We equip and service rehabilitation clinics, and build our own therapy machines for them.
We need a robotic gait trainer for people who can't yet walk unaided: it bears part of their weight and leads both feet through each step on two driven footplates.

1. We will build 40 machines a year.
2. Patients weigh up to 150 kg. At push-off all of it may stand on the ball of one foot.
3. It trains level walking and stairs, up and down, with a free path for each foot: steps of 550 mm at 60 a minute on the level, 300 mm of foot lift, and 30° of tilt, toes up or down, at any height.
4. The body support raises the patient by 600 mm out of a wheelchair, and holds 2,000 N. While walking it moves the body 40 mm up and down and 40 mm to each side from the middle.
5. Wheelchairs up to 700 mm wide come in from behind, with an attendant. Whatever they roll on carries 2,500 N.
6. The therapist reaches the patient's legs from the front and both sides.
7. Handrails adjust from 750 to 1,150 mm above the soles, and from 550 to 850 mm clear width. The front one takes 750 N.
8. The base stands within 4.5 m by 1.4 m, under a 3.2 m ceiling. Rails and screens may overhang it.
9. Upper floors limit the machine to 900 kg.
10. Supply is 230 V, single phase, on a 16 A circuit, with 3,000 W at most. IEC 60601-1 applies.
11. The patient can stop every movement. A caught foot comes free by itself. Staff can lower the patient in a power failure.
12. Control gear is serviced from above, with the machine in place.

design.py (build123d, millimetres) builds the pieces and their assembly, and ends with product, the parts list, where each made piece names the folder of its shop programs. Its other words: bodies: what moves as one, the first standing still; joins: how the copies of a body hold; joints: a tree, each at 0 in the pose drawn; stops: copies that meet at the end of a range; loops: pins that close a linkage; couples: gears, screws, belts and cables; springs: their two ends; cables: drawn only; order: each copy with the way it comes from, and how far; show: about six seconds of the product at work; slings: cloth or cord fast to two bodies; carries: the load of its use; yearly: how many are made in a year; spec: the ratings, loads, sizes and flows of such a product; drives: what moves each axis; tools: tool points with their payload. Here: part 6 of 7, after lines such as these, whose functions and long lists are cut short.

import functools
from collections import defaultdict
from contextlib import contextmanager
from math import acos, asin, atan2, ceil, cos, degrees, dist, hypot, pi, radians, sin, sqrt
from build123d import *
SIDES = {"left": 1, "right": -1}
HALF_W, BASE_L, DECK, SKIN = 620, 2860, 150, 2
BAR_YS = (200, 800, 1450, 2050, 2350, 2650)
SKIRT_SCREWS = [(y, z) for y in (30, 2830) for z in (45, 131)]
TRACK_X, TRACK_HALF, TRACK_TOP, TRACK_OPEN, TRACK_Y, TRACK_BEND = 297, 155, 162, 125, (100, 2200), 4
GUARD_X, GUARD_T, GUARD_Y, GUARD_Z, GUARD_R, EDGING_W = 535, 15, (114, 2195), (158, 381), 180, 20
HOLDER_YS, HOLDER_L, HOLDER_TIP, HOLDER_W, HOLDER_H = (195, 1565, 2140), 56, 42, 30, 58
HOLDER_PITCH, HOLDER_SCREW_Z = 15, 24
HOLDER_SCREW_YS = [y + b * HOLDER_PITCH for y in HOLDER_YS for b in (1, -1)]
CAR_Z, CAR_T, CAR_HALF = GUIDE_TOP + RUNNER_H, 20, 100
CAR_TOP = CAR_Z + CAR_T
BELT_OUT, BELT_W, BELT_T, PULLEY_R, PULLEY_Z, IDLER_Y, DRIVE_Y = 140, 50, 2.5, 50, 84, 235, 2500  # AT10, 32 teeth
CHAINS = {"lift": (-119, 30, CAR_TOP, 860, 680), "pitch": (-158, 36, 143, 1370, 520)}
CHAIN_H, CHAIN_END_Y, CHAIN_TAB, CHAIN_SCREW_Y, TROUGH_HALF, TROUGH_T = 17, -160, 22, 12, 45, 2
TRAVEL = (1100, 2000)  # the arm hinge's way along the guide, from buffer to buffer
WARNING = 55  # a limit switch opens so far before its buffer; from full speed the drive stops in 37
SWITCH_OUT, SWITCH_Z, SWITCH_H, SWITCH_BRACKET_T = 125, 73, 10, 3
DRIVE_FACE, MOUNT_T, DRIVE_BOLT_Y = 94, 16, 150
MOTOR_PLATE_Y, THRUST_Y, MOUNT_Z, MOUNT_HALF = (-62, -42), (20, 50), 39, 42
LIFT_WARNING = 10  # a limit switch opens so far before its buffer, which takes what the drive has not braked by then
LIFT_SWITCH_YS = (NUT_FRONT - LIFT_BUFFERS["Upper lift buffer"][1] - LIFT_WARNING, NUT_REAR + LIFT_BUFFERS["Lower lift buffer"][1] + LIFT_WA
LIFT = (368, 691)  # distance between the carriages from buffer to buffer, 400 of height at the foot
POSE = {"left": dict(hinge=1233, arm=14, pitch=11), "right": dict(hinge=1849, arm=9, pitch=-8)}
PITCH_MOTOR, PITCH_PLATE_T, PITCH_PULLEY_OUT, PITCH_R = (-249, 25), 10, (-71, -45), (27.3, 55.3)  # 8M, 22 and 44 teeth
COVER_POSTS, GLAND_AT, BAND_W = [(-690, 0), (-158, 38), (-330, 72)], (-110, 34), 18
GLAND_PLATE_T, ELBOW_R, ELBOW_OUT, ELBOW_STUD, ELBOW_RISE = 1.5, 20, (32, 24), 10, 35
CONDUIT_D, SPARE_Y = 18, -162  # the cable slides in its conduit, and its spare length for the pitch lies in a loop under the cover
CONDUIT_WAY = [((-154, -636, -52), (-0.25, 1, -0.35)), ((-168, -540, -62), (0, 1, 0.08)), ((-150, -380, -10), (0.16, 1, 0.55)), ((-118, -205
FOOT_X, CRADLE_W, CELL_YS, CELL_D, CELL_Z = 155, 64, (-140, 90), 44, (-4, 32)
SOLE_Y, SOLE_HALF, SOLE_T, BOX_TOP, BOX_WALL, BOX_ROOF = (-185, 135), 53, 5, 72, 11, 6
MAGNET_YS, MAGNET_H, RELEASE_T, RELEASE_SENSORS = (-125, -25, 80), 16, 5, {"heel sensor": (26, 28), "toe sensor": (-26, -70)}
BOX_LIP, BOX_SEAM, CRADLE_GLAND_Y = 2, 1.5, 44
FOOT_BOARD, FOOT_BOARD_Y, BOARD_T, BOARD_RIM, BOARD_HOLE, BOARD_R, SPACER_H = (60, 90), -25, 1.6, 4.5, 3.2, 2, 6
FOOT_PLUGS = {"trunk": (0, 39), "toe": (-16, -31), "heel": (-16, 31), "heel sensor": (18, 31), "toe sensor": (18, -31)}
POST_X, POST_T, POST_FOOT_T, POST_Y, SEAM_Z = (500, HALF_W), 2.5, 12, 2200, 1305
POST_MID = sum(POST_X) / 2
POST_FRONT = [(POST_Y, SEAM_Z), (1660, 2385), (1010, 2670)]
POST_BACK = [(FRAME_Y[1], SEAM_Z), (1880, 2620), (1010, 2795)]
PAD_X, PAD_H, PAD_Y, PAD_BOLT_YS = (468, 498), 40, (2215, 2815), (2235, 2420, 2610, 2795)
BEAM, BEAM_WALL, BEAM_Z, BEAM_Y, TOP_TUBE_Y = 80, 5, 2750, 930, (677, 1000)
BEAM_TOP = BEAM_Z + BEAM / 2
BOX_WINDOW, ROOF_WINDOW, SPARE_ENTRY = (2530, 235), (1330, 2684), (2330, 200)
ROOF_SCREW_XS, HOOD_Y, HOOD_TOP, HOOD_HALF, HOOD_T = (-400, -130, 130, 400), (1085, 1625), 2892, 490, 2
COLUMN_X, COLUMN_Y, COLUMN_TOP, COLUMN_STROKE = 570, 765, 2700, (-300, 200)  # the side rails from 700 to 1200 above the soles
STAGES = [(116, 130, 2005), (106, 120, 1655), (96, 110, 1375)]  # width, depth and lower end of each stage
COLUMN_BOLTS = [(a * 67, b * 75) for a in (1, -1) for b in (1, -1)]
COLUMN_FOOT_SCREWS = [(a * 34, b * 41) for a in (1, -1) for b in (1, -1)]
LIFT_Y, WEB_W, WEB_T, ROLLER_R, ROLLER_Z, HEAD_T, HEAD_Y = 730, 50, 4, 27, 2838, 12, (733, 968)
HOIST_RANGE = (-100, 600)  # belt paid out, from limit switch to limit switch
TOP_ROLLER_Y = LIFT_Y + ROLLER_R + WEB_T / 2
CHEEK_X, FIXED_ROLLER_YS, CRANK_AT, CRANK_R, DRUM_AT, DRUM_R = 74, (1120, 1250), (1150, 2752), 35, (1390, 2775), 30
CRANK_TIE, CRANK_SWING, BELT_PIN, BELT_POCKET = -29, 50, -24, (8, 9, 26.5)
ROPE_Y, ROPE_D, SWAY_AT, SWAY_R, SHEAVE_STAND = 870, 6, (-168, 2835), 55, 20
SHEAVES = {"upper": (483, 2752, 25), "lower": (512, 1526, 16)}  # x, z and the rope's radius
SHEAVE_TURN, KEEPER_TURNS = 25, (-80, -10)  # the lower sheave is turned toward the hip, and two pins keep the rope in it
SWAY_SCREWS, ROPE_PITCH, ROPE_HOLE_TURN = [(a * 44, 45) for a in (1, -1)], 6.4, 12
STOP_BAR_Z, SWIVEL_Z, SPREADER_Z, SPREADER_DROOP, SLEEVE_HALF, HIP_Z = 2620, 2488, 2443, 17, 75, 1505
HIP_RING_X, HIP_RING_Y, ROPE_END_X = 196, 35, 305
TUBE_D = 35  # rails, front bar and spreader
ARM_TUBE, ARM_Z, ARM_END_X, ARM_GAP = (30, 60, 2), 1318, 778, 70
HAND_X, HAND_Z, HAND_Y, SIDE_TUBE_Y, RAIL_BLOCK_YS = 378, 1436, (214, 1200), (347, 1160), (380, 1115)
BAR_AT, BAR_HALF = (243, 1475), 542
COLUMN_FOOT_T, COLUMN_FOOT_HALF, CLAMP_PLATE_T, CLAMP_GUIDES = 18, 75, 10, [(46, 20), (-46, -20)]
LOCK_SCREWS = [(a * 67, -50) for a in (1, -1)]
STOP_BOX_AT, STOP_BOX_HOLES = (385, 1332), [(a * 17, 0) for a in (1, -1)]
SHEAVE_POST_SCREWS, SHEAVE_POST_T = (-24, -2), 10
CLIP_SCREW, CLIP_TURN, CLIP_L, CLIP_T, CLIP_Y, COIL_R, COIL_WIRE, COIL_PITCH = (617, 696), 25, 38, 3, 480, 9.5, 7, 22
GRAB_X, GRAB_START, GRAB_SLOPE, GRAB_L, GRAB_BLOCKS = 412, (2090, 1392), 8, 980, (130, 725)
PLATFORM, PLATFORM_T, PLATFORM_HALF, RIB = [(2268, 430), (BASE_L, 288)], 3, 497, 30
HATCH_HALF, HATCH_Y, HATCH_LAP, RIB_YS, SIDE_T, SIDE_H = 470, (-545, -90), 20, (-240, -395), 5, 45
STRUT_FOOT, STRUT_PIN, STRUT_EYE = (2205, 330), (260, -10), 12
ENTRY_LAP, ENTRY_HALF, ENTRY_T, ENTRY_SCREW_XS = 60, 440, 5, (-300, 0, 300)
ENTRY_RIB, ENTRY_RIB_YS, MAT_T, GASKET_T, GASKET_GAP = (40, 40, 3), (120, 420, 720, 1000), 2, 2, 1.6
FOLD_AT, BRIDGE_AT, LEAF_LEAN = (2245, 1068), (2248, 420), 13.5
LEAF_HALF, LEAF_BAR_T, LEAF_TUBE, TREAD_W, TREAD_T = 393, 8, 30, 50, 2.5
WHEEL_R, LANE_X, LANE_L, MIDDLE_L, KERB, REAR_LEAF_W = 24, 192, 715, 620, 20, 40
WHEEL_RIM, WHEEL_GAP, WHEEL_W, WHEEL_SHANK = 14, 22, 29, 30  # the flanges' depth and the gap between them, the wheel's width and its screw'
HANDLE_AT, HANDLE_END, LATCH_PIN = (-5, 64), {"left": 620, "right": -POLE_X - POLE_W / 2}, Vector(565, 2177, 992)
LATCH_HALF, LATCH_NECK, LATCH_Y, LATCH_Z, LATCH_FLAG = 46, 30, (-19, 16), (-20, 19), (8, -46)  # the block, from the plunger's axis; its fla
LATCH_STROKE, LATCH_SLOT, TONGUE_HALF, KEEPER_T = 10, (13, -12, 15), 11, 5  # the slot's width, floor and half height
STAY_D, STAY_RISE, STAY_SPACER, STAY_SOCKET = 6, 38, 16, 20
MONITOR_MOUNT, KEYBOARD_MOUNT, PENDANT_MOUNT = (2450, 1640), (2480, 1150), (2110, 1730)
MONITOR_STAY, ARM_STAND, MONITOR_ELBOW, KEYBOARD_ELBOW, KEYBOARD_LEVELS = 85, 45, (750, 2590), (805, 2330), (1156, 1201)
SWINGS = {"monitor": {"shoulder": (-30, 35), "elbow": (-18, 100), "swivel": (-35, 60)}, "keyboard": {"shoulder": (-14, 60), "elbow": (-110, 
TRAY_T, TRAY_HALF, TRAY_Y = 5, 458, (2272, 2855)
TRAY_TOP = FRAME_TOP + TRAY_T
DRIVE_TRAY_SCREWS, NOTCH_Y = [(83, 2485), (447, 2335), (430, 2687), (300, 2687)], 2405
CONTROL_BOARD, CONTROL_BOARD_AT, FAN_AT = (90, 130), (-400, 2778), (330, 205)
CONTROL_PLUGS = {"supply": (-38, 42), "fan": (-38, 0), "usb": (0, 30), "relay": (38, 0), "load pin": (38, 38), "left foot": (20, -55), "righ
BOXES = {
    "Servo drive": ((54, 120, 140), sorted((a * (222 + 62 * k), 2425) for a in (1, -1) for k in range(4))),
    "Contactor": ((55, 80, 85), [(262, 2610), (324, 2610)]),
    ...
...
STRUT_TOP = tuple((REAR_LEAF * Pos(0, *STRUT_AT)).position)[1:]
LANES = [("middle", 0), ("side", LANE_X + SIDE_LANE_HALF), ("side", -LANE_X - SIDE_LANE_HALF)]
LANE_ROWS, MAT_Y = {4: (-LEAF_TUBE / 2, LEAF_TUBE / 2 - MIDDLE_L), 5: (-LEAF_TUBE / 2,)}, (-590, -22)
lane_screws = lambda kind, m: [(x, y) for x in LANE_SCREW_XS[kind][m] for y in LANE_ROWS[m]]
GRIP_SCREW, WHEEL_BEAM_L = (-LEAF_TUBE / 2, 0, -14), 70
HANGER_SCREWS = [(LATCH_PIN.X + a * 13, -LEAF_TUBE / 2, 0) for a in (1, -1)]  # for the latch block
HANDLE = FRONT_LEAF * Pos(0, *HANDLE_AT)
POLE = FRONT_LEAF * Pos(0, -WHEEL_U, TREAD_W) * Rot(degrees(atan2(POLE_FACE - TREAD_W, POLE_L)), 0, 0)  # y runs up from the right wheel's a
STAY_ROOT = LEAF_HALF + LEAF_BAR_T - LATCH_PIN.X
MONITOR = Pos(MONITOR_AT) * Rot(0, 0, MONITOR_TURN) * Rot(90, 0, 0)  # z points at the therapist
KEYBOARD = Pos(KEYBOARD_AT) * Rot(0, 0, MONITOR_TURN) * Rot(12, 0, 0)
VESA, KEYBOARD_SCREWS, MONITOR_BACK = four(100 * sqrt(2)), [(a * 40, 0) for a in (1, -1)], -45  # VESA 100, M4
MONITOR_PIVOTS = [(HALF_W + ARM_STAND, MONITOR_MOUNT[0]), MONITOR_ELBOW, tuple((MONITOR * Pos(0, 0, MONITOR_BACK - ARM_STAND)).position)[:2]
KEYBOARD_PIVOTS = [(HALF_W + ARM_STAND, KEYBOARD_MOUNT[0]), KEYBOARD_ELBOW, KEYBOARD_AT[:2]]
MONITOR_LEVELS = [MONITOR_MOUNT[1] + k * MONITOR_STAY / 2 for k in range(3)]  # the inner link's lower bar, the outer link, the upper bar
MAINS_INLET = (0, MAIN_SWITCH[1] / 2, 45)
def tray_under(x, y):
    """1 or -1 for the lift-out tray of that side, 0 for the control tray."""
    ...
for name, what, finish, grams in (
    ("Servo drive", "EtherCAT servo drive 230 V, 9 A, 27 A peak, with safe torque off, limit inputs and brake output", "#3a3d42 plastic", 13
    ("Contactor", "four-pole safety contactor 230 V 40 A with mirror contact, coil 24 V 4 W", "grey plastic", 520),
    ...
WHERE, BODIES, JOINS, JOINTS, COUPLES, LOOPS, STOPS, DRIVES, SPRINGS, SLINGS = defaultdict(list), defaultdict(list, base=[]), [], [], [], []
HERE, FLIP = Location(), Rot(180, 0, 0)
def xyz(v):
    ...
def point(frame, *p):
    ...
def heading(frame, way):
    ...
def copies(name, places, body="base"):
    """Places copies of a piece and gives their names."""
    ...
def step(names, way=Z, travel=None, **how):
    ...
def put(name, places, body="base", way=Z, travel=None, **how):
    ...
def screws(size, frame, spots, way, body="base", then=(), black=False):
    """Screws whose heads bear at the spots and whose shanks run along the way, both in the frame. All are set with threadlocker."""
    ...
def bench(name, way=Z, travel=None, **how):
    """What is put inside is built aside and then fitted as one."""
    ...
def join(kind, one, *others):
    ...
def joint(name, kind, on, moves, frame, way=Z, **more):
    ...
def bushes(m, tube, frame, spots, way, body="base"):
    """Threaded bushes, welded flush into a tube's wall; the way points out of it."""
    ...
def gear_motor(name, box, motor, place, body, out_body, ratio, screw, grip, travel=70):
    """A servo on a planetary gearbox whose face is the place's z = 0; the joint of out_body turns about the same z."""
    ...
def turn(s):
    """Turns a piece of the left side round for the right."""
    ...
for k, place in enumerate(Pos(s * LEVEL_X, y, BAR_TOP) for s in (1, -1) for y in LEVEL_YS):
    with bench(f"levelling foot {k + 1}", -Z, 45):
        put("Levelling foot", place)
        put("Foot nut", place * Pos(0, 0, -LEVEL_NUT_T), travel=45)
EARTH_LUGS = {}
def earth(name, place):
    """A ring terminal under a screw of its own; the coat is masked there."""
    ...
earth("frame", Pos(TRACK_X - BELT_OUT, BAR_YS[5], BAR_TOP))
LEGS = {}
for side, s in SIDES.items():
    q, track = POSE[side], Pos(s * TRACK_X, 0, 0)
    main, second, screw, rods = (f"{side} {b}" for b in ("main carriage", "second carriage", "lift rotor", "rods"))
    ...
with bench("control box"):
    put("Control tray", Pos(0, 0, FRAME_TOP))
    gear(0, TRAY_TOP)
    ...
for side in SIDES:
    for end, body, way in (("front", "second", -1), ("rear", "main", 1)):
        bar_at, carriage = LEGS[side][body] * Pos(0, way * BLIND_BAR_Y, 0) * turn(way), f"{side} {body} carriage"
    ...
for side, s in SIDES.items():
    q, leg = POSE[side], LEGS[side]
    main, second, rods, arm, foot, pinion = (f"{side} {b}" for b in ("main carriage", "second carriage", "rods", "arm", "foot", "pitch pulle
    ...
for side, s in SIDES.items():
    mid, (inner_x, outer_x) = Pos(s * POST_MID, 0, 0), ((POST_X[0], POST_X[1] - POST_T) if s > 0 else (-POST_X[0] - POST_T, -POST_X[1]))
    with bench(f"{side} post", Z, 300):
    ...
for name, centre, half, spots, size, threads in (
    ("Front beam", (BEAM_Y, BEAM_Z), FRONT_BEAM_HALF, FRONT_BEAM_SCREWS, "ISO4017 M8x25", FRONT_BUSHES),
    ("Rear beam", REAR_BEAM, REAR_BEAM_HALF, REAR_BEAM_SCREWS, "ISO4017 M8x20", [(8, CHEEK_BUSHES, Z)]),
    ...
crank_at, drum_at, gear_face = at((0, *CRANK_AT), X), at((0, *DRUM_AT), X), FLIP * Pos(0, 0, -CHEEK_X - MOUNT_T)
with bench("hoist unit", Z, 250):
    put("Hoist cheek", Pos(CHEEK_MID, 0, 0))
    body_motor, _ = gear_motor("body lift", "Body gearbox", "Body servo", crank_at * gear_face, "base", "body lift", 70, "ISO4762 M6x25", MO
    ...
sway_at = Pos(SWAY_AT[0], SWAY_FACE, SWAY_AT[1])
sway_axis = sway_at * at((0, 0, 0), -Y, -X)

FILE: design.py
with bench("rope drive"):
    put("Sway bracket", sway_at)
    sway_motor, _ = gear_motor("sway", "Sway gearbox", "Pitch servo", sway_axis, "base", "rope wheel", 40, "ISO7380 M5x16", SWAY_T)
    put("Rope wheel", sway_axis * Pos(0, 0, SWAY_FACE - ROPE_Y), "rope wheel", -Y, 40)
    screws("ISO4026 M5x10", sway_axis, [(-17, 0, SWAY_FACE - ROPE_Y)], X, "rope wheel", [[50, 0, 0]])
    shaft_end = sway_axis * Pos(0, 0, GEARBOXES["Sway gearbox"][6])
    put("Wheel cap", shaft_end, "rope wheel", -Y, 20)
    screws("ISO4762 M5x16", shaft_end, [(0, 0, CAP_T)], -Z, "rope wheel")
screws("ISO4762 M6x12", sway_at, on_z(SWAY_SCREWS, BEAM_TOP - SWAY_AT[1] + SWAY_T), -Z)
put("Hood", HERE, travel=250)
screws("ISO7380 M5x12", HERE, on_z(HOOD_SCREWS, HOOD_TOP), -Z)


def sheave(side, level, place, body):
    name = f"{side} {level} sheave"
    step(copies(f"{level.title()} sheave", place, name) + copies(f"{level.title()} sheave hub", place, body), heading(place, Z), 40)
    screws("ISO4762 M8x40", place, [(0, 0, 9)], -Z, body)
    joint(name, "hinge", body, name, place)  # the rope turns it


# ---- Columns and handrails
HAND = {}

for side, s in SIDES.items():
    column, rails, middle = Pos(s * COLUMN_X, COLUMN_Y, 0), f"{side} handrail", f"{side} column middle"
    sheave(side, "upper", at((s * SHEAVES["upper"][0], ROPE_Y, SHEAVES["upper"][1]), -Y), "base")
    top, upper_wiper, stage, lower_wiper, end = step(copies("Column top stage", column) + copies("Upper wiper", column) + copies("Column middle stage", column, middle) + copies("Lower wiper", column, middle) + copies("Column end stage", column, "column feet"), -Z, 100)
    join("press", top, upper_wiper)
    join("press", stage, lower_wiper)
    screws("ISO4017 M8x30", column, on_z(COLUMN_BOLTS, BEAM_Z - BEAM / 2), -Z)
    put("Lock nut", [column * at(p, -Z) for p in on_z(COLUMN_BOLTS, COLUMN_TOP - 6)], way=-Z, travel=30)
    with bench(f"{side} column foot", -Z, 60):
        column_foot = put("Column foot", column * Pos(0, 0, COLUMN_FOOT_Z), "column feet")
        under, z = lower_sheave(s), SHEAVES["lower"][1]
        with bench(f"{side} sheave post", heading(under, Y), 30):
            sheave_post = put("Sheave post", under * Pos(0, -SHEAVE_STAND - SHEAVE_POST_T / 2, 0) * turn(s), "column feet")
            keepers = [under * at((s * x, -SHEAVE_STAND - SHEAVE_POST_T, z + v), Y) for x, v in KEEPERS]
            join("press", sheave_post, put("Keeper pin", keepers, "column feet", heading(under, Y), 30))
            sheave(side, "lower", under * at((0, 0, z), Y), "column feet")
        screws("ISO4762 M6x25", under, [(s * x, -SHEAVE_STAND, COLUMN_FOOT_Z + COLUMN_FOOT_T / 2) for x in SHEAVE_POST_SCREWS], -Y, "column feet")
    screws("ISO10642 M8x30", column, on_z(COLUMN_FOOT_SCREWS, COLUMN_FOOT_Z), Z, "column feet")
    pad = put("Slide pad", column * Pos(0, 0, ARM_TOP), "column feet", -Z, 60)
    arm_at, rail_at = Pos(0, COLUMN_Y, ARM_Z) * turn(s), Pos(s * HAND_X, 0, 0)
    with bench(f"{side} side arm", -Z, 200):
        side_tube = put("Side tube", rail_at * Pos(0, 0, ARM_Z), rails)
        tubes = put("Arm tube", [arm_at * Pos(ARM_ROOT_X, b * (ARM_GAP + ARM_TUBE[0]) / 2, 0) for b in (1, -1)], rails, X * s)
        end_plate_copy = put("Arm end plate", arm_at * Pos(ARM_END_X + ARM_END_T / 2, 0, 0), rails, X * s)
        join("weld", side_tube, put("Spacer sleeve", [rail_at * at(p, X) for p in on_x(STOP_BOX_HOLES, 0, STOP_BOX_AT)], rails, X * s, 40))
        bushes(4, side_tube, rail_at, [(0, CLIP_Y, ARM_BOTTOM)], -Z, rails)
        end_block = put("End block", arm_at * Pos(ARM_END_X - END_BLOCK_L / 2, 0, 0), rails)
        screws("ISO4762 M6x25", arm_at, on_x(END_BLOCK_SCREWS, ARM_END_X - END_BLOCK_L + 6), X, rails)
        put("Rail block", [rail_at * Pos(0, y, ARM_TOP) for y in RAIL_BLOCK_YS], rails)
        with bench(f"{side} side rail"):
            rail = put("Side rail", rail_at * at((0, 0, HAND_Z), Y), rails)
            bushes(8, rail, rail_at, [(0, y, HAND_Z - TUBE_D / 2 + 1.5) for y in RAIL_BLOCK_YS], -Z, rails)
        screws("ISO4762 M8x90", rail_at, [(0, y, ARM_TOP - ARM_TUBE[2]) for y in RAIL_BLOCK_YS], Z, rails)
        for y, b in zip(SIDE_TUBE_Y, (-1, 1)):
            join("press", side_tube, put("Side tube plug", rail_at * at((0, y, ARM_Z), Y * b), rails, Y * b, 30))
        cross_at = rail_at * Pos(0, BAR_AT[0], HAND_Z)
        cross = put("Cross clamp", cross_at, rails, -Y, 90)
        for spot, way, half in CROSS_SCREWS:
            screws("ISO4762 M6x35", cross_at, [spot - way * half], way, rails)
        for y, b in zip(HAND_Y, (-1, 1)):
            join("press", rail, put("Ball plug", rail_at * at((0, y, HAND_Z), Y * b), rails, Y * b, 30))
        stop_at = rail_at * at((-s * ARM_TUBE[0] / 2, *STOP_BOX_AT), X * -s, Y * -s)
        step([c for name in ("Stop box", "Stop lid", "Stop button") for c in copies(name, stop_at, rails)], X * -s, 30)
        screws("ISO4762 M4x40", rail_at, on_x(STOP_BOX_HOLES, s * ARM_TUBE[0] / 2, STOP_BOX_AT), X * -s, rails)
    for tube in tubes:
        join("weld", tube, side_tube, end_plate_copy)  # TIG, brushed
    join("clamp", cross, rail)
    clamp_at = column * Pos(0, 0, ARM_BOTTOM - CLAMP_PLATE_T)
    clamp_plate = put("Clamp plate", clamp_at, "column feet", -Z, 30)
    put("Shoulder screw 80", [column * at(p, -Z) for p in on_z(CLAMP_GUIDES, COLUMN_FOOT_Z - 80)], "column feet", -Z, 100)  # the slackened plate drops 1 onto their heads
    put("Clamp lever", clamp_at * Rot(0, 0, -10 if s > 0 else 60) * FLIP, "column feet", -Z, 110)
    put("Lock lever", column * Pos(-s * LOCK_SCREWS[0][0], LOCK_SCREWS[0][1], ARM_TOP) * turn(-s), "column feet", Z, 40)
    upper, lower = (Vector(s * x, y, z) for x, y, z in (COIL_TOP, COIL_END))
    put("Cord clip", Pos(s * CLIP_SCREW[0], CLIP_SCREW[1], upper.Z) * Rot(0, 0, -90 + s * CLIP_TURN))
    screws("ISO7380 M4x8", HERE, [(s * CLIP_SCREW[0], CLIP_SCREW[1], upper.Z + CLIP_T)], -Z)
    put("Cord clip", Pos(s * HAND_X, lower.Y, lower.Z - CLIP_T) * turn(s), rails, -Z, 20)
    screws("ISO7380 M4x8", HERE, [(s * HAND_X, lower.Y, lower.Z - CLIP_T)], Z, rails)
    cord = put("Coiled cord", at(upper, (lower - upper).normalized()), in_place="tied")
    SPRINGS.append({"copy": cord, "from": ["base", xyz(upper)], "to": [rails, xyz(lower)]})
    width = [COLUMN_X + COLUMN_FOOT_HALF - ARM_END_X + END_BLOCK_L, COLUMN_X - COLUMN_FOOT_HALF - ARM_ROOT_X]
    joint(f"{side} width", "slide", "column feet", rails, arm_at * Pos(COLUMN_X, 0, 0), X, range=width, holds_by=[clamp_plate, tubes[0]])
    STOPS += [{"joint": f"{side} width", "at": width[0], "between": [end_block, column_foot]}, {"joint": f"{side} width", "at": width[1], "between": [side_tube, pad]}]
    joint(middle, "slide", "base", middle, column * Pos(0, 0, STAGES[1][2]), range=[v / 2 for v in COLUMN_STROKE])
    COUPLES.append({"follows": middle, "drive": "columns", "ratio": 0.5, "between": [stage, end], "unit": True})
    HAND[side] = dict(top=top, stage=stage, end=end, cross=cross)
front_bar = put("Front bar", at((0, *BAR_AT), X), "left handrail", X, 1200)
join("clamp", HAND["left"]["cross"], front_bar)  # the right clamp grips it too, and is slackened to set the width
for s in (1, -1):
    join("press", front_bar, put("Bar plug", at((s * BAR_HALF, *BAR_AT), X * s), "left handrail", X * s, 30))
joint("columns", "slide", "base", "column feet", Pos(COLUMN_X, COLUMN_Y, STAGES[1][2]), range=list(COLUMN_STROKE))
STOPS += [{"joint": "columns", "at": v, "between": [HAND["left"]["stage"], HAND["left"]["end"]]} for v in COLUMN_STROKE]
DRIVES.append({"joint": "columns", "by": [HAND["left"]["top"], HAND["left"]["end"]], "rated": 2000, "peak": 2000, "speed": 25, "brake": True})

# ---- Grab rails, bridge latch and console
for s in (1, -1):
    grab = at((s * GRAB_X, *GRAB_START), Vector(0, *grab_point(1)) - Vector(0, *GRAB_START))
    put("Rail block", [grab * at((s * RAIL_STAND, 0, k), X * -s) for k in GRAB_BLOCKS], way=X * -s)
    with bench(f"grab rail {s}", X * -s):
        rail = put("Grab rail", grab)
        join("weld", rail, put("Rail sleeve", [grab * at((0, 0, k), X * -s) for k in GRAB_BLOCKS], way=X * -s, travel=40))
    screws("ISO4762 M8x100", grab, [(0, 0, k) for k in GRAB_BLOCKS], X * s)
    for k, b in ((0, -1), (GRAB_L, 1)):
        join("press", rail, put("Ball plug", grab * at((0, 0, k), Z * b), way=heading(grab, Z * b), travel=30))
rest_at, keeper_at = (Pos(s * POST_MID, POST_Y, LATCH_SCREWS[0][1]) for s in (-1, 1))
pole_block = put("Pole block", rest_at, way=-Y)
screws("ISO4762 M5x25", rest_at, [(x, -15, 0) for x, _ in STRIP_NUTS], Y)
with bench("latch keeper", -Y):
    latch_keeper = put("Latch keeper", keeper_at)
    tongue = put("Latch tongue", Pos(LATCH_PIN), way=-Y)
    join("weld", latch_keeper, tongue)
screws("ISO10642 M5x12", keeper_at, [(x, -KEEPER_T, 0) for x, _ in STRIP_NUTS], Y)
put("Bridge interlock", at((LATCH_PIN.X, POST_Y, INTERLOCK_SCREWS[0][1]), -Y), way=-Y)
screws("ISO4762 M4x20", HERE, on_y(INTERLOCK_SCREWS, POST_Y - 13), Y)
for name, mount, pivots, levels in (("monitor", MONITOR_MOUNT, MONITOR_PIVOTS, MONITOR_LEVELS), ("keyboard", KEYBOARD_MOUNT, KEYBOARD_PIVOTS, KEYBOARD_LEVELS)):
    links = {"bracket": "base", "inner link": f"{name} inner link", "outer link": f"{name} outer link", "head": name}
    parts, bodies = step([c for part, body in links.items() for c in copies(f"{name.title()} {part}", HERE, body)], X), list(links.values())
    screws("ISO4762 M5x16", HERE, on_x(WALL_SCREWS, HALF_W + 6, mount), -X)
    for k, (swing, ends) in enumerate(SWINGS[name].items()):
        joint(f"{name} {swing}", "hinge", *bodies[k:k + 2], Pos(*pivots[k], levels[min(k, 1)]), range=list(ends), holds_by=parts[k:k + 2])
        STOPS += [{"joint": f"{name} {swing}", "at": end, "between": parts[k:k + 2]} for end in ends]
step(copies("Monitor", MONITOR, "monitor") + copies("Screen", MONITOR, "monitor"), heading(MONITOR, Z))
screws("ISO4762 M4x10", MONITOR, on_z(VESA, MONITOR_BACK - 3), Z, "monitor")
tray = put("Keyboard tray", KEYBOARD, "keyboard", heading(KEYBOARD, Z), 60)
screws("ISO10642 M5x12", KEYBOARD, on_z(KEYBOARD_SCREWS, 4), -Z, "keyboard")
join("rests", tray, *[put(name, KEYBOARD * Pos(*spot, 4), "keyboard", heading(KEYBOARD, Z), 60) for name, spot in (("Keyboard", (-40, -85)), ("Mouse", (222, -25)))])
pendant_at = at((HALF_W, *PENDANT_MOUNT), X)
put("Pendant holder", pendant_at, way=X)
screws("ISO7380 M5x12", pendant_at, on_z(WALL_SCREWS, 4), -Z)
put("Pendant", pendant_at, "pendant", path=[[0, 0, 25], [150, 0, 0]])
joint("pendant", "slide", "base", "pendant", pendant_at, Y, range=[0, 25], loose=True)

# ---- Platform, guards, entry ramp and bridge
with bench("platform", Z, 500):
    platform = put("Platform", HERE)
    join("weld", platform, put("Platform side", [Pos(s * (PLATFORM_HALF - SIDE_T / 2), 0, 0) for s in (1, -1)], way=-Z, travel=450))
    join("weld", platform, put("Weld nut M5", [RAMP * at(p, -Z) for p in on_z(ENTRY_SCREWS + HATCH_SCREWS, -PLATFORM_T)], way=-Z, travel=450))
    join("weld", platform, put("Strut lug", [Pos(s * (REAR_HALF + LEAF_BAR_T / 2), *STRUT_FOOT) for s in (1, -1)], way=-Y))
    join("weld", platform, put("Bridge lug", [Pos(s * (LEAF_HALF + LEAF_BAR_T / 2), *BRIDGE_AT) for s in (1, -1)], way=-Y))
    put("Fan", at((FAN_AT[0], BASE_L - PLATFORM_T, FAN_AT[1]), -Y), way=-Y, travel=40)
    screws("ISO7380 M4x12", HERE, on_y(FAN_SCREWS, BASE_L, FAN_AT), -Y)
    earth("platform", at((PLATFORM_HALF - SIDE_T, *PLATFORM_EARTH), -X))
screws("ISO7380 M6x12", HERE, on_z(PLATFORM_FOOT_SCREWS, DECK + PLATFORM_T), -Z)
screws("ISO7380 M6x12", HERE, on_y(PLATFORM_REAR_SCREWS, BASE_L), -Y)
hatch_at = RAMP * Pos(0, 0, GASKET_GAP)
with bench("hatch"):
    hatch = put("Hatch", hatch_at)
    join("weld", hatch, put("Hatch rib", [hatch_at * Pos(0, y, -RIB / 2) for y in RIB_YS], way=-Z))
    join("glue", hatch, put("Hatch gasket", hatch_at, way=-Z), put("Hatch mat", hatch_at * Pos(0, 0, PLATFORM_T)))
    earth("hatch", hatch_at * at((HATCH_EARTH_X, RIB_YS[0], -RIB), -Z, -Y))
screws("ISO7380 M5x12", hatch_at, on_z(HATCH_SCREWS, PLATFORM_T), -Z)
with bench("entry ramp"):
    entry = put("Entry ramp", RAMP)
    join("weld", entry, put("Ramp rib", [RAMP * Pos(0, y, -ENTRY_RIB[1] / 2) for y in ENTRY_RIB_YS], way=-Z))
    join("glue", entry, put("Ramp mat", RAMP * Pos(0, 0, ENTRY_T)))
screws("ISO7380 M5x16", RAMP, on_z(ENTRY_SCREWS, ENTRY_T), -Z)
for side, s in SIDES.items():
    guard_at = Pos(s * GUARD_X, 0, 0)
    put(f"{side.title()} skirt", HERE, way=X * s, travel=250)
    screws("ISO7380 M4x6", HERE, on_x(SKIRT_SCREWS, s * HALF_W), X * -s)
    put("Guard holder", [guard_at * Pos(0, y, DECK) * turn(s) for y in HOLDER_YS])
    screws("ISO7380 M6x16", guard_at, [(0, y, GUARD_Z[0] - 4) for y in HOLDER_SCREW_YS], -Z)
    with bench(f"{side} guard", Z, 100):
        join("clamp", put("Side guard", guard_at), put("Guard edging", guard_at, way=(0, -0.7071, 0.7071), travel=40))
    screws("ISO10642 M6x30", guard_at, [(-s * HOLDER_W / 2, y, DECK + HOLDER_SCREW_Z) for y in HOLDER_YS], X * s)
with bench("rear leaf", -Y, 200):
    rear_tubes = put("Rear leaf tube", [REAR_LEAF * Pos(0, u, TREAD_W - LEAF_TUBE / 2) for u in (LEAF_TUBE / 2, REAR_LEAF_L / 2, REAR_LEAF_L - 40)], "rear leaf")
    join("weld", put("Rear tread", REAR_LEAF, "rear leaf", Y), rear_tubes)
    for s in (1, -1):
        join("weld", put("Rear leaf bar", REAR_LEAF * Pos(s * (REAR_HALF + LEAF_BAR_T / 2), 0, 0), "rear leaf", X * s), rear_tubes)


def leaf_pivots(centre, *nut_way):
    """The shoulder runs through both bars, and the nut seats on its end."""
    for s in (1, -1):
        head = at((s * (LEAF_HALF + LEAF_BAR_T), *centre), X * s)
        put("Shoulder screw 20", head, "rear leaf", path=[[s * 40, 0, 0], [0, -500, 400]])
        put("Lock nut", head * at((0, 0, -20), -Z), "rear leaf", path=[[-s * 20, 0, 0], *nut_way])


leaf_pivots(BRIDGE_AT, [0, -500, 400])
for side, s in SIDES.items():
    x, strut_rod, strut_tube = s * (REAR_HALF - STRUT_EYE / 2), f"{side} strut", f"{side} strut tube"
    low, high = (at((x, *p), Vector(0, *STRUT_TOP) - Vector(0, *STRUT_FOOT)) for p in (STRUT_FOOT, STRUT_TOP))
    step(copies("Strut rod", low, strut_rod) + copies("Strut tube", high, strut_tube), -Y, 200)
    for place, body in ((low, "base"), (high, "rear leaf")):
        put("Shoulder screw 12", place * at((-s * STRUT_EYE / 2, 0, 0), X * -s), body, X * -s, 30)
    joint(strut_rod, "hinge", "base", strut_rod, low, X)
    joint(strut_tube, "slide", strut_rod, strut_tube, low)  # the gas pushes it out with 400 N
    LOOPS.append({"between": [strut_tube, "rear leaf"], "at": point(high, 0, 0, 0), "axis": [1, 0, 0]})
with bench("front leaf", path=[[0, -40, 2], [0, -210, 148], [1500, 0, 0]]):
    up = heading(FRONT_LEAF, Z)
    front_tubes = put("Front leaf tube", [FRONT_LEAF * Pos(0, -u, TREAD_W - LEAF_TUBE / 2) for u in (LEAF_TUBE / 2, MIDDLE_L / 2, MIDDLE_L - LEAF_TUBE / 2)], "front leaf")
    lane_places = [FRONT_LEAF * Pos(x, 0, TREAD_W) for _, x in LANES]
    for s, handle_name in ((1, "Bridge handle"), (-1, "Bridge stub")):
        bar = put("Front leaf bar", FRONT_LEAF * Pos(s * (LEAF_HALF + LEAF_BAR_T / 2), 0, 0), "front leaf", X * s)
        handle = put(handle_name, HANDLE, "front leaf", X * s)
        axle = put("Wheel axle", FRONT_LEAF * at((0, -WHEEL_U, TREAD_W), X * s), "front leaf", X * s)
        strut = put("Wheel strut", FRONT_LEAF * Pos(0, -WHEEL_U, TREAD_W) * Rot(0, 0 if s > 0 else 180, 0), "front leaf", up)
        gusset = put("Wheel gusset", FRONT_LEAF * Pos(0, -WHEEL_U, TREAD_W) * turn(s), "front leaf", heading(FRONT_LEAF, -Z))
        beam = put("Wheel beam", FRONT_LEAF * Pos(s * (LEAF_HALF - LEAF_TUBE / 2), -MIDDLE_L, TREAD_W - LEAF_TUBE / 2) * Rot(0, 0, -90), "front leaf", heading(FRONT_LEAF, -Z))
        join("weld", bar, front_tubes, handle, axle, strut, gusset, beam)
        join("weld", axle, strut, gusset)
        join("weld", beam, front_tubes[2])
        if s > 0:
            join("weld", bar, *[put(f"{level} latch stay", Pos(LATCH_PIN + (STAY_ROOT, 0, z)), "front leaf", X) for level, z in (("Upper", STAY_RISE), ("Lower", 0))])
        else:
            pole = put("Bridge pole", POLE, "front leaf", up)
            join("weld", pole, handle, axle)
    stay_at = Pos(LATCH_PIN) * at((0, 0, STAY_RISE), X)
    put("Stay nut", stay_at * at((0, 0, -LATCH_NECK - STAY_SPACER), -Z), "front leaf", X, 110)
    put("Stay spacer", stay_at * Pos(0, 0, -LATCH_NECK - STAY_SPACER), "front leaf", X, 110)
    put("Latch block", Pos(LATCH_PIN), "front leaf", X, 130)
    put("Stay nut", stay_at * Pos(0, 0, LATCH_NECK), "front leaf", X, 40)
    screws("ISO4762 M6x16", HANDLE, [(x, y + 2, z) for x, y, z in HANGER_SCREWS], -Y, "front leaf", [heading(HANDLE, Y * 30)])
    for name, place, (kind, _) in zip(("Middle mat", "Lane mat", "Lane mat"), lane_places, LANES):
        lane_copy = put(f"{kind.title()} lane", place, "front leaf", up)  # screwed on, so that a worn lane can be changed
        for m in LANE_ROWS:
            screws(f"ISO7380 M{m}x6", place, on_z(lane_screws(kind, m), TREAD_T), -Z, "front leaf", black=m == 5)
        join("glue", lane_copy, put(name, place * Pos(0, 0, TREAD_T), "front leaf", up))
    grip_at = FRONT_LEAF * at((HANDLE_END["left"], *HANDLE_AT), X)
    put("Handle grip", grip_at, "front leaf", X, 60)
    screws("ISO7380 M5x12", grip_at, [GRIP_SCREW], X, "front leaf")
    for side, s in SIDES.items():
        wheel_at = FRONT_LEAF * at((s * GUARD_X, -WHEEL_U, TREAD_W), X * s)
        put("Bridge wheel", wheel_at, "bridge wheels", X * s, 30)
        put("Shoulder screw 30", wheel_at * Pos(0, 0, WHEEL_SHANK / 2), "front leaf", X * s, 45)
leaf_pivots(FOLD_AT)
plunger = step(copies("Plunger body", at(LATCH_PIN, X), "front leaf") + copies("Plunger pin", at(LATCH_PIN, X), "latch"), X, 70)
STOPS += [{"joint": "latch", "at": v, "between": plunger} for v in (0, LATCH_STROKE)]
# the legs park just short of their limit switches
PARKED = {f"{side} travel": TRAVEL[0] + WARNING + 2 - q["hinge"] for side, q in POSE.items()} | {f"{side} lift": round(q["gap"] - LIFT[1] + LIFT_WARNING + 2) for side, q in POSE.items()}
joint("bridge", "hinge", "base", "rear leaf", Pos(0, *BRIDGE_AT), X, range=[0, round(BRIDGE_RANGE, 2)], after={"latch": LATCH_STROKE, **PARKED}, holds_by=[plunger[1], tongue])
joint("bridge fold", "hinge", "rear leaf", "front leaf", Pos(0, *FOLD_AT), X)
joint("latch", "slide", "front leaf", "latch", at(LATCH_PIN, X), range=[0, LATCH_STROKE], holds_by=plunger)
joint("bridge wheels", "slide", "base", "bridge wheels", Pos(wheel_at.position), Y, lifts_off=True)
LOOPS.append({"between": ["front leaf", "bridge wheels"], "at": point(wheel_at, 0, 0, 0), "axis": [1, 0, 0]})
STOPS += [{"joint": "bridge", "at": 0, "between": [pole, pole_block]}, {"joint": "bridge", "at": round(BRIDGE_RANGE, 2), "between": [rear_tubes[0], front_tubes[0]]}]

# ---- Hook, spreader and harness
hook_at, spreader_at = Pos(0, LIFT_Y, 0), Pos(0, LIFT_Y, SPREADER_Z)
with bench("hook and spreader", -Z, 100):
    step([c for name in ("Belt end", "Hook latch", "Swivel") for c in copies(name, hook_at, "hook")])
    for s in (1, -1):
        put("Stop bar", hook_at * turn(s) * Pos(0, 4, STOP_BAR_Z), "hook", Y * s, 30)
    for s in (1, -1):
        screws("ISO4017 M6x35", hook_at * turn(s), [(STOP_BAR_SCREWS[0][0], 14, STOP_BAR_Z)], -Y, "hook")
        put("Stop bar nut", hook_at * turn(s) * at((STOP_BAR_SCREWS[0][0], -14, STOP_BAR_Z), -Y), "hook", Y * -s, 20)
    with bench("spreader", -Z, 60):
        sleeve, hooks = put("Spreader sleeve", spreader_at * at((0, 0, 0), X), "harness"), []
        join("weld", sleeve, put("Spreader lug", spreader_at, "harness"))
        for s in (1, -1):
            tip = spreader_at * turn(s) * ARM_TIP
            arm = put("Spreader arm", spreader_at * turn(s) * ARM_ROOT, "harness", X * s, 60)
            disc = put("Spreader disc", tip * at((0, 0, 0), X), "harness", heading(tip, X), 20)
            hooks.append(put("Spreader hook", tip * FLIP, "harness", heading(tip, X), 30))
            join("weld", arm, sleeve, disc)
            join("weld", disc, hooks[-1])
        screws("ISO7380 M5x6", spreader_at, [(0, 0, -21)], Z, "harness")
        for s, hook in zip((1, -1), hooks):
            tip = spreader_at * turn(s) * ARM_TIP
            join("clamp", hook, put("Hook keeper", tip * Pos(2, 0, 0) * FLIP, "harness", heading(tip, -X), 30))
    put("Shoulder screw 12", hook_at * at((0, -8.8, SWIVEL_Z), -Y), "hook", -Y, 30)
    put("Thin nut", hook_at * at((0, 11.2, SWIVEL_Z), Y), "hook", Y, 20)
rope_clamps = [put("Rope clamp", Pos(s * HIP_RING_X, LIFT_Y + HIP_RING_Y, HIP_Z) * turn(s), "harness", X * s) for s in (1, -1)]
harness = put("Harness", hook_at, "harness", in_place="tied")
for name, places in (("Harness buckle", BUCKLES), ("Strap adjuster", ADJUSTERS)):
    put(name, [hook_at * p for p in places], "harness", along=harness)
join("tie", harness, rope_clamps)  # a webbing loop through each clamp's eye
PAY_OUT = radians(DRUM_R + WEB_T / 2)  # belt to a degree of the drum
joint("hook", "cord", "base", "hook", Pos(0, LIFT_Y, ROLLER_Z), -Z, range=list(HOIST_RANGE))
joint("hoist", "hinge", "base", "drum", drum_at, range=[round(v / PAY_OUT) for v in HOIST_RANGE])
joint("body lift", "hinge", "base", "body lift", crank_at * gear_face, range=list(both(CRANK_SWING)))
# the ropes shift the hips by 50 each way; the soft harness and the spreader swing as one body
joint("sway", "hinge", "hook", "harness", Pos(0, LIFT_Y, SWIVEL_Z), Y, range=[-3, 3])
joint("rope wheel", "hinge", "base", "rope wheel", sway_axis)
COUPLES += [
    {"follows": "hook", "drive": "hoist", "ratio": PAY_OUT, "drum": drum},
    {"follows": "rope wheel", "drive": "sway", "ratio": (SWIVEL_Z - HIP_Z) * cos(radians(SHEAVE_TURN)) / SWAY_R, "cable": True},
]
DRIVES += [
    {"joint": "hoist", "by": hoist_motor, "rated": 80, "peak": 100, "speed": 96, "brake": True},  # its spring-applied brake holds; 150 kg on the full drum ask 60 N m
    {"joint": "body lift", "by": body_motor, "rated": 140, "peak": 250, "speed": 250, "brake": True},  # 150 kg on both falls ask 105 N m
    {"joint": "sway", "by": sway_motor, "rated": 300, "peak": 600, "speed": 25, "brake": True},  # limited to 300 N at the hips
]

# ======================================================================== Belts, ropes and cables
#
# Rails
#   Mains    230 V 16 A: cord into the two-pole switch and breaker on the left post, filter, inrush limiter, 3500 VA isolating transformer
#   Earth    the cord's earth core ends on the earth bar; wires of their own go to the filter, the transformer, the drives,
#            the tray, the frame, both posts, the platform and the hatch
#   230 V    the transformer feeds only the secondary breakers: drives 10 A, power supply 5 A, monitor 0.5 A. Their loads are
#            2300 + 1100 + 25 = 3425 VA if all ran at once; 150 kg on the stairs ask 2000 VA of the drives
#   Drives   230 V 10 A through two poles of both contactors in series, looped from drive to drive
#   24 V     40 A from the power supply; each way is fused: motors 30 A, PC 2 A, brakes and drive logic 6 A,
#            and 1 A each for the motor controller's logic, the relay, and the boards with fan and sensors
#   Motors   24 V 30 A through the other two poles of both contactors to the motor controller: hoist 13 A and columns 10 A at once
#   Battery  30 A through the isolator to the power supply, which it backs in a mains failure while the main switch is on. At OFF one
#            auxiliary contact drops the contactors through the safety relay; the other has the isolator shut the PC down and open 60 s later
#   Rescue   24 V 15 A straight from the battery to the lowering relay, past isolator, contactors and controller; it draws nothing at rest
#   5 V      0.1 A on each board, from its own regulator
# Loads and inputs; a hybrid cable carries a servo's phases (4 x 1.5 mm2, 27 A peak), brake and absolute encoder
#   Travel servos        drives 4 and 5, hybrid cable under the tray; the limit switches go along the sills to the same drives
#   Lift servos          drives 3 and 6, power and signal cable through the lift chain to the second carriage; the limit switches
#                        under the main carriage go through the drag chain to the same drives
#   Pitch servos         drives 2 and 7, power and signal cable through the drag chain into the arm cover
#                        (all cables in the chains are rated for a radius of 5 diameters)
#   Sway and body servo  drives 1 and 8, hybrid cable up the right and the left post
#   Columns              motor controller, cable with motor and encoder pairs up the posts; the pendant's other keys end on it too
#   Hoist                motor controller, through the lowering relay's resting contacts; motor, brake, encoder and limit switch up the left post
#   Emergency lowering   the pendant's guarded key, on its own pair and in series with the hoist's bottom limit, pulls the lowering relay in.
#                        That takes motor and brake off the controller and puts them on the battery, downward only: it works with a stop
#                        button latched, the main switch off, or the PC, safety relay, contactors or controller dead
#   Load cells           foot board J2 and J3; J1 through the conduit and drag chain to interface board J3 and J4; load pin J5; fan J8
#   Release sensors      two a foot, on foot board J4 and J5; plain copper takes each through both boards (J9) to an input of the safety relay
#   Stop buttons         two channels each, through the coiled cords to the safety relay, which drops both contactors, the motor controller's
#                        enable and safe torque off: all eleven motors stop and their brakes close; only the rescue rail stays
#   Bridge interlock     two channels to the safety relay; like a release sensor it drops safe torque off only, so the hoist can lift the patient
#   Reset button         to the safety relay, which also reads the contactors' mirror contacts; nothing restarts by itself
#   PC                   EtherCAT through the eight drives and the motor controller, USB to the interface board, video and USB to the socket plate
# The columns are set before the hip ropes are clamped, and stay locked while the sway drive is enabled.
# The PC has the motor controller lock hoist and columns while the servos walk, which keeps the loads to 2873 VA; the rescue rail stays live.
CABLES = []
GREY, ORANGE, GREEN, BLUE, DARK, PALE, EARTH = "#9aa0a6 plastic", "#e8781c plastic", "#4caf50 plastic", "#2d5fb8 plastic", "black rubber", "white plastic", "#9bc53d plastic"


def via(body, *points, frame=HERE):
    return [(body, Vector(point(frame, *p))) for p in points]


def lay(d, finish, *through):
    CABLES.append({"d": d, "finish": finish, "through": [[body, xyz(p), xyz(way.normalized())] for body, p, way in through]})


def course(d, *runs, bend=3.5):
    """A way along straight runs, whose corners are rounded at so many diameters."""
    spots = [spot for run in runs for spot in run]
    spots = [b for a, b in zip([None, *spots], spots) if not a or (a[1] - b[1]).length > 0.1]
    through = [(*spots[0], spots[1][1] - spots[0][1])]
    for k, ((_, a), (body, p), (_, b)) in enumerate(zip(spots, spots[1:], spots[2:])):
        come, go = p - a, b - p
        half = radians(come.get_angle(go)) / 2
        room = min(come.length * (0.96 if k == 0 else 0.49), go.length * (0.96 if k == len(spots) - 3 else 0.49))
        reach = min(max(bend * d * sin(half) / cos(half), d), room)
        through += [(body, p - come.normalized() * reach, come), (body, p + go.normalized() * reach, go)]
    return [*through, (*spots[-1], spots[-1][1] - spots[-2][1])]


def cable(d, finish, *runs, **how):
    lay(d, finish, *course(d, *runs, **how))


def wrap(body, place, r, *angles):
    """Points on a wheel about the place's z, passed in the order of the angles."""
    sense = 1 if angles[-1] > angles[0] else -1
    return [(body, Vector(point(place * Rot(0, 0, a), r, 0, 0)), Vector(heading(place * Rot(0, 0, a), Y * sense))) for a in angles]


def plug_at(x, y, z):
    """A plug on top of a box, and the point over it where the cable turns: the loom lies above all boxes but the drives."""
    return via("base", (x, y, z), (x, y, max(z + 30, LOOM_Z)))


def socket(name, k=0, end=-1, pin=0):
    """At the box's front (-1) or rear (1)."""
    (_, d, h), spots = BOXES[name]
    x, y = spots[k]
    return plug_at(x + pin, y + end * (d / 2 - 16), TRAY_TOP + TRAY_T * abs(tray_under(x, y)) + h)


def winding(pin):
    return plug_at(pin, TRANSFORMER_AT[1] - TRANSFORMER[0] / 2 + 16, TRAY_TOP + TRANSFORMER[1] + 8)


def terminal(name):
    """A plug on the interface board."""
    x, y = CONTROL_PLUGS[name]
    return plug_at(CONTROL_BOARD_AT[0] + x, CONTROL_BOARD_AT[1] + y, TRAY_TOP + SPACER_H + BOARD_T + 6)


def to_lane(plug, y, z=None):
    """From a plug over to the lane between the two rows of boxes, and down into it."""
    x, _, top = plug[-1][1]
    return plug + via("base", (x, y, top), (x, y, z or top))


def link(d, finish, a, b, lane=None):
    """From plug to plug, straight across or along the lane."""
    top = max(a[-1][1].Z, b[-1][1].Z)
    if lane:
        cable(d, finish, to_lane(a, lane), to_lane(b, lane)[::-1])
    else:
        a, b = ([plug[0], *via("base", (*tuple(plug[0][1])[:2], top))] for plug in (a, b))
        cable(d, finish, a, b[::-1])


def into_post(s, plug, k):
    """Through the post's window, as the k-th of the cables in it."""
    y, z = BOX_WINDOW[0] + 28 - 11 * (k // 3), BOX_WINDOW[1] - 14 + 14 * (k % 3)
    (x, v, _), top, lane = plug[0][1], plug[-1][1].Z, LANE_Y - 12 + k
    if s * x < DROP_X - 45:
        run = to_lane(plug, lane) + via("base", (s * DROP_X, lane, top), (s * DROP_X, y, z))
    else:
        run = to_lane(plug, y, z) if abs(v - y) > 40 else [plug[0], *via("base", (x, v, z))]
    return run + via("base", (s * (PAD_X[0] + 10), y, z), (s * (POST_MID + 12 * (k % 3 - 1)), y, z))


def up_post(s, k):
    x, (y, z) = s * (POST_MID + 12 * (k % 3 - 1)), along(POST_FRONT[1], POST_BACK[1], 150 + 11 * (k // 3))
    return via("base", (x, BOX_WINDOW[0], SEAM_Z), (x, y, z))


def under_roof(s, k):
    x, y, z = s * (POST_MID + 12 * (k % 3 - 1)), ROOF_WINDOW[0] - 4 * (k // 3), ROOF_WINDOW[1] + 12 * (k % 3 - 1)
    return via("base", (x, y + 80, z - 30), (x, y, z), (s * 440, y, z))


LANE_Y, LOOM_Z, DROP_X = 2505, 284, 400
CHAIN_LANES = {  # chain, diameter, the place across the chain, and the y at which the cable turns in on its carriage
    "lift power": ("lift", 9, 4, -122), "lift signal": ("lift", 7, -5, -112),
    "pitch power": ("pitch", 7, -11, -52), "pitch signal": ("pitch", 7, -3.5, -61), "sensor": ("pitch", 6, 3.5, -70),
    "upper limit": ("pitch", 3, 9, -126), "lower limit": ("pitch", 3, 12.5, -130),
}

# ---- Lift belt: one webbing 50 x 1.6 with five turns on the drum, drawn as thicker cords side by side that start at the drum's pocket
rollers = [at((0, y, ROLLER_Z), X) for y in (*FIXED_ROLLER_YS[::-1], TOP_ROLLER_Y)]
for k in range(-6, 7):
    warp, r = Pos(0, 0, k * (WEB_W - WEB_T) / 12), ROLLER_R + WEB_T / 2
    lay(WEB_T, "black fabric", *wrap("base", drum_at * warp, DRUM_R + WEB_T / 2, -165, -95, -20, 65), *wrap("base", rollers[0] * warp, r, 65, 120, 175),
        *wrap("body lift", crank_pin * warp, r, -5, -90, -175), *wrap("base", rollers[1] * warp, r, 5, 90), *wrap("base", rollers[2] * warp, r, 90, 180),
        ("hook", Vector(warp.position.Z, LIFT_Y, BELT_END_TOP), -Z))

for side, s in SIDES.items():
    q, leg = POSE[side], LEGS[side]
    main, second, rods, arm, foot, rails = (f"{side} {b}" for b in ("main carriage", "second carriage", "rods", "arm", "foot", "handrail"))
    flip = lambda *points: [(s * x, y, z) for x, y, z in points]
    drive = lambda n, end=-1, pin=0: socket("Servo drive", 4 + n if s > 0 else 3 - n, end, pin)

    # ---- Lateral rope, from the hip over both sheaves to its hole in the rope wheel, and its loose tail
    (_, z0, r0), (x1, z1, r1), hip = SHEAVES["lower"], SHEAVES["upper"], Vector(s * ROPE_END_X, LIFT_Y + HIP_RING_Y, HIP_Z)
    wheel = lambda x, z, y=ROPE_Y: at((x, y, z), Y * -s, X * s)
    drum_side, low = wheel(*SWAY_AT, ROPE_Y + s * ROPE_PITCH / 2), wrap("column feet", lower_sheave(s) * wheel(0, z0, 0), r0, -90, 0)
    lay(ROPE_D, "black fabric", ("harness", hip, low[0][1] - hip), *low, *wrap("base", wheel(s * x1, z1), r1, 0, 90),
        *wrap("base", drum_side, SWAY_R, 270, 190), wrap("rope wheel", drum_side, SWAY_R, 190, 90 + ROPE_HOLE_TURN)[1])
    cable(ROPE_D, "black fabric", via("harness", *flip((ROPE_END_X - 30, hip.Y, HIP_Z - 13), (ROPE_END_X - 40, hip.Y, HIP_Z - 60), (ROPE_END_X + 25, hip.Y + 60, HIP_Z - 30), (ROPE_END_X + 35, hip.Y + 90, HIP_Z - 230))))

    # ---- Leg
    plug = drive(0)
    x = TRACK_X + DRIVE_FACE - GEARBOXES["Travel gearbox"][1] - SERVOS["Travel servo"][1] + 14
    cable(12, ORANGE, plug[:1], via("base", (*tuple(plug[0][1])[:2], 335), *flip((x, NOTCH_Y, 335), (x, NOTCH_Y, PULLEY_Z), (x, DRIVE_Y - 40, PULLEY_Z))))

    def through_chain(name, start, *onward):
        """Down through the tray, along the trough, round the chain's loop and in on the carriage."""
        kind, d, lane, turn_y = CHAIN_LANES[name]
        (out, _, top, fixed, _), body = CHAINS[kind], "second" if kind == "lift" else "main"
        x, low, high, carriage = TRACK_X + out + lane, CHAIN_FLOOR + CHAIN_H / 2, top - CHAIN_H / 2, f"{side} {body} carriage"
        u, v, rise = (x - 10, NOTCH_Y + 10, 0) if kind == "lift" else (x, NOTCH_Y - 12, 7.5 * (d > 3))
        return [*course(d, start, via("base", *flip((u, v, start[-1][1].Z), (u, v, low), (x, BAR_YS[4] - 20, low), (x, fixed, low)))),
                *wrap(carriage, at((s * x, chain_loop(side, kind), (low + high) / 2), X), (high - low) / 2, -90, -180, -270),
                *course(d, via(carriage, *flip((out + lane, CHAIN_END_Y, high), (out + lane, turn_y, high + rise)), frame=leg[body]), *onward)]

    for k, (name, colour) in enumerate((("power", ORANGE), ("signal", GREEN))):
        (_, d, _, y), x, z = CHAIN_LANES["lift " + name], 11 * k - 5, CAR_TOP - CHAIN_H / 2
        lay(d, colour, *through_chain("lift " + name, drive(1, pin=-10 * k), via(second, *flip((x, y, z), (x, MOTOR_PLATE_Y[0] - SERVOS["Lift servo"][1] + 26, z)), frame=leg["second"])))
        (_, d, _, y), end = CHAIN_LANES["pitch " + name], PITCH_MOTOR[0] + ANGLE_INPUT[0] - SERVOS["Pitch servo"][1] + 14
        lay(d, colour, *through_chain("pitch " + name, drive(2, pin=-10 * k), via(main, *flip((36, y, 151)), frame=leg["main"]), via(
            arm, *flip((42, y, -8), (143, -150, 21 - 9 * k), (143, end, PITCH_MOTOR[1] + 4 - 8 * k), (112, end, PITCH_MOTOR[1] + 4 - 8 * k)), frame=leg["arm"])))
    for k, (name, y) in enumerate(zip(("upper limit", "lower limit"), LIFT_SWITCH_YS)):
        x, turn_y, z = -MOUNT_HALF - 4.5, CHAIN_LANES[name][3], CAR_Z - SWITCH_H / 2 + 3 * k - 1.5
        lay(3, DARK, *through_chain(name, drive(1, 1, -14 - 5 * k), via(main, *flip((x, turn_y, CHAINS["pitch"][2] - CHAIN_H / 2), (x, turn_y, z), (x, y, z), (-18, y, z)), frame=leg["main"])))
    start, (x, z) = to_lane(terminal(f"{side} foot"), LANE_Y + 4 * s), ELBOW_OUT
    elbow, gland = via(arm, (0, 0, z), (x, 0, z), frame=leg["elbow"]), via(foot, (x, 0, z), (0, 0, z), frame=leg["gland"])
    slack = [(arm, Vector(point(leg["arm"], *flip(p)[0])), -Vector(heading(leg["arm"], Vector(*flip(way)[0])))) for p, way in CONDUIT_WAY[::-1]]
    trunk = through_chain("sensor", start + via("base", (s * 142, LANE_Y + 4 * s, LOOM_Z)), via(main, *flip((-42, CHAIN_LANES["sensor"][3], 149)), frame=leg["main"]),
                          via(arm, *flip((-42, -62, -8), (-46, SPARE_Y, -12), (-46, SPARE_Y, GLAND_AT[1]), (-46, *GLAND_AT)), frame=leg["arm"]), elbow[:2])
    conduit = [(*elbow[1], Vector(heading(leg["elbow"], X))), *slack, (*gland[0], Vector(heading(leg["gland"], -X)))]
    plugs = {name: (x, FOOT_BOARD_Y + y) for name, (x, y) in FOOT_PLUGS.items()}
    lay(6, GREY, *trunk[:-1], *conduit, *course(6, gland, via(foot, (0, CRADLE_GLAND_Y, 55), (*plugs["trunk"], 53), frame=leg["foot"]), bend=3)[1:])
    lay(CONDUIT_D, DARK, *conduit)  # a corrugated conduit round it, which stretches by a tenth at full toe-up
    for y, (_, hole), b, name in zip(CELL_YS, CELL_WIRE_HOLES, (1, -1), ("toe", "heel")):
        cable(3, DARK, via(foot, (0, y + b * CELL_D / 2, 12), (0, hole - b, 12), (0, hole - b, 50), (*plugs[name], 50), frame=leg["foot"]))
    for name, spot in RELEASE_SENSORS.items():
        cable(3, DARK, via(foot, (*spot, BOX_TOP - 14), (*spot, 48), (*plugs[name], 48), frame=leg["foot"]))
    for k, y in enumerate(SWITCH_YS):
        x, z, lane_y, plug = PAD_X[0] + 8 + 6 * k, SWITCH_Z + SWITCH_H / 2, LANE_Y - 10 + 5 * k, drive(0, 1, 14 + 5 * k)
        v = DRIVE_Y + PULLEY_R + 25 + 5 * k  # behind the pulley
        cable(4, DARK, via("base", *flip((TRACK_X + SWITCH_OUT + 9, y, z), (x, y, z), (x, y + 50, 60), (x, v, 60), (TRAY_HALF + 5, v, 95), (TRAY_HALF + 5, v, 200), (TRAY_HALF + 5, lane_y, plug[1][1].Z))), to_lane(plug, lane_y)[::-1])

    # ---- Roof, column and stop button
    reach = under_roof(s, 0)
    if s > 0:
        x = CHEEK_X + MOUNT_T + GEARBOXES["Body gearbox"][1] + SERVOS["Body servo"][1] - 14
        reach += via("base", (x, ROOF_WINDOW[0], 2690), (x, CRANK_AT[0] + 100, CRANK_AT[1]), (x, CRANK_AT[0] + 30, CRANK_AT[1]))
        cable(8, GREY, into_post(s, socket("Lowering relay", end=1, pin=16), 1), up_post(s, 1), under_roof(s, 1), via("base", (250, 1400, 2730), (250, 1530, DRUM_AT[1] - 14), (168, 1530, DRUM_AT[1] - 14)))
        for k, plug, (x, y, z) in ((10, socket("Lowering relay", end=1, pin=6), (CHEEK_X + MOUNT_T + 130, *DRUM_AT)), (11, terminal("load pin"), (CHEEK_X + MOUNT_T + CAP_T + 25, FIXED_ROLLER_YS[1], ROLLER_Z))):
            cable(5, GREY, into_post(s, plug, k), up_post(s, k), under_roof(s, k), via("base", (x + 70, y, z), (x, y, z)))
    else:
        y = SWAY_FACE + GEARBOXES["Sway gearbox"][1] + SERVOS["Pitch servo"][1] - 14
        reach += via("base", (-300, 1200, 2685), (-260, y, 2712), (-260, y, SWAY_AT[1]), (SWAY_AT[0] - 20, y, SWAY_AT[1]))
    cable(10, ORANGE, into_post(s, socket("Servo drive", 7 if s > 0 else 0, 1), 0), up_post(s, 0), reach)
    cable(7, GREY, into_post(s, socket("Motor controller", pin=15 * s), 2), up_post(s, 2), via("base", *flip((POST_MID + 6, 1080, BEAM_Z), (COLUMN_X, 900, BEAM_Z), (COLUMN_X, COLUMN_Y, BEAM_Z), (COLUMN_X, COLUMN_Y, COLUMN_TOP))))
    cable(COIL_WIRE, PALE, into_post(s, socket("Safety relay", end=1, pin=4 * s), 3), up_post(s, 3),
          via("base", *flip((POST_MID - 6, 1080, BEAM_Z), (POST_MID - 6, *COIL_EXIT), (COIL_TOP[0] + 4, *COIL_EXIT), (*COIL_TOP[:2], COIL_EXIT[1]), COIL_TOP)), bend=3)
    x, y = HAND_X - ARM_TUBE[0] / 2 - 14, STOP_BOX_AT[0] - s * 15
    cable(COIL_WIRE, PALE, via(rails, *flip(COIL_END, (*COIL_END[:2], ARM_BOTTOM - 28), (x, y, ARM_BOTTOM - 28), (x, y, ARM_BOTTOM + 6))), bend=3)

# ---- Mains and control box
behind = lambda place, *zs, x=0: via("base", *[(x, 0, z) for z in zs], frame=place)
over = lambda plug, z: [plug[0], *via("base", (*tuple(plug[0][1])[:2], z))]
inlet = behind(switch_at * at(MAINS_INLET, Y), -12)
cable(10, DARK, via("base", (POST_MID, 3500, 5)), over(inlet, 5)[::-1], bend=8)
cable(8, DARK, into_post(1, socket("Mains filter"), 4), behind(switch_at, -110, 25, x=2.2))
link(8, DARK, socket("Mains filter", end=1), socket("Inrush limiter", end=1))
link(8, DARK, socket("Inrush limiter"), winding(20), LANE_Y - 8)
link(8, DARK, winding(0), socket("Secondary breakers", pin=-32), LANE_Y - 12)
link(8, DARK, socket("Secondary breakers", pin=-16), socket("Contactor", 0, 1))
link(6, DARK, socket("Secondary breakers", end=1, pin=-32), socket("Power supply", pin=80))
link(8, DARK, socket("Contactor", 0), socket("Contactor", 1))
link(8, DARK, socket("Contactor", 1, 1), socket("Servo drive", 7, 1, 15), LANE_Y + 10)
link(8, BLUE, socket("Power supply", pin=60), socket("Contactor", 0, 1, -16), LANE_Y + 6)  # the motors' 24 V, 2 x 6 mm2
link(8, BLUE, socket("Contactor", 0, -1, -16), socket("Contactor", 1, -1, -16))
link(8, BLUE, socket("Contactor", 1, 1, -16), socket("Motor controller", pin=38), LANE_Y - 4)
link(8, BLUE, socket("Battery", pin=70), socket("Battery isolator"))
link(8, BLUE, socket("Battery isolator", end=1, pin=-16), socket("Power supply", pin=40), LANE_Y + 10)
link(6, BLUE, socket("Battery", pin=-70), socket("Lowering relay"))  # the rescue rail, 2 x 2.5 mm2
link(8, GREY, socket("Motor controller", pin=28), socket("Lowering relay", end=1, pin=-16), LANE_Y + 2)
link(4, GREY, socket("Battery isolator", end=1, pin=-4), socket("Industrial PC", pin=-20), LANE_Y - 10)  # shut-down signal
link(4, GREY, socket("Battery isolator", end=1, pin=6), socket("Safety relay", pin=-12), LANE_Y - 6)  # the second auxiliary contact, looped on
cable(4, GREY, into_post(1, socket("Battery isolator", end=1, pin=16), 13), via("base", (-2.2, 4.3, -100), (-2.2, 4.3, 25), frame=switch_at))  # both auxiliary contacts
link(6, DARK, socket("Servo drive", 7, 1, -15), socket("Braking resistor"), LANE_Y - 10)
for k in range(7):  # supply and DC link, and the bus with 24 V and safe torque off
    link(8, DARK, socket("Servo drive", k, 1, 4), socket("Servo drive", k + 1, 1, -4))
    link(5, GREEN, socket("Servo drive", k, -1, 16), socket("Servo drive", k + 1, -1, -16))
link(5, GREEN, socket("Industrial PC", pin=60), socket("Servo drive", 0, 1, -16), LANE_Y + 8)
link(5, GREEN, socket("Industrial PC", pin=-80), socket("Motor controller", pin=-24))
for k, plug in enumerate((socket("Industrial PC", end=1, pin=30), socket("Motor controller", end=1), terminal("supply"), socket("Safety relay", end=1), socket("Servo drive", 6, 1, -16))):
    link(5, BLUE, socket("Power supply", pin=10 * k - 40), plug, LANE_Y + 16 - 6 * k if k > 2 else None)
link(4, DARK, socket("Industrial PC", end=1, pin=-60), terminal("usb"))
link(5, GREY, terminal("relay"), socket("Safety relay", pin=-4), LANE_Y + 12)
for k in (0, 1):
    link(4, GREY, socket("Safety relay", pin=4 * k), socket("Contactor", k, -1, 12))
link(4, GREY, socket("Safety relay", end=1, pin=-7), socket("Servo drive", 6, 1, 16), LANE_Y)
link(4, GREY, socket("Safety relay", end=1, pin=-12), socket("Motor controller"), LANE_Y - 2)
y = BASE_L - PLATFORM_T - 42
cable(3, DARK, over(terminal("fan"), 270), via("base", (-340, y, 270), (FAN_AT[0] - 50, y, 270), (FAN_AT[0] - 36, y + 20, FAN_AT[1] + 30)))
terminals = [socket("Earth bar", 0, end, 6 * k) for end in (-1, 1) for k in range(-2, 3)]
lugs = {name: via("base", (0, 18, 3), (0, 45, 3), frame=place) for name, place in EARTH_LUGS.items()}
cable(4, EARTH, into_post(1, terminals[2], 9), behind(switch_at, -120, 25, x=-4.2))  # the cord's earth core
link(4, EARTH, socket("Mains filter", pin=-15), terminals[0])
link(4, EARTH, winding(-20), terminals[1], LANE_Y - 4)
link(4, EARTH, socket("Servo drive", 7, 1, 22), terminals[3], LANE_Y + 4)
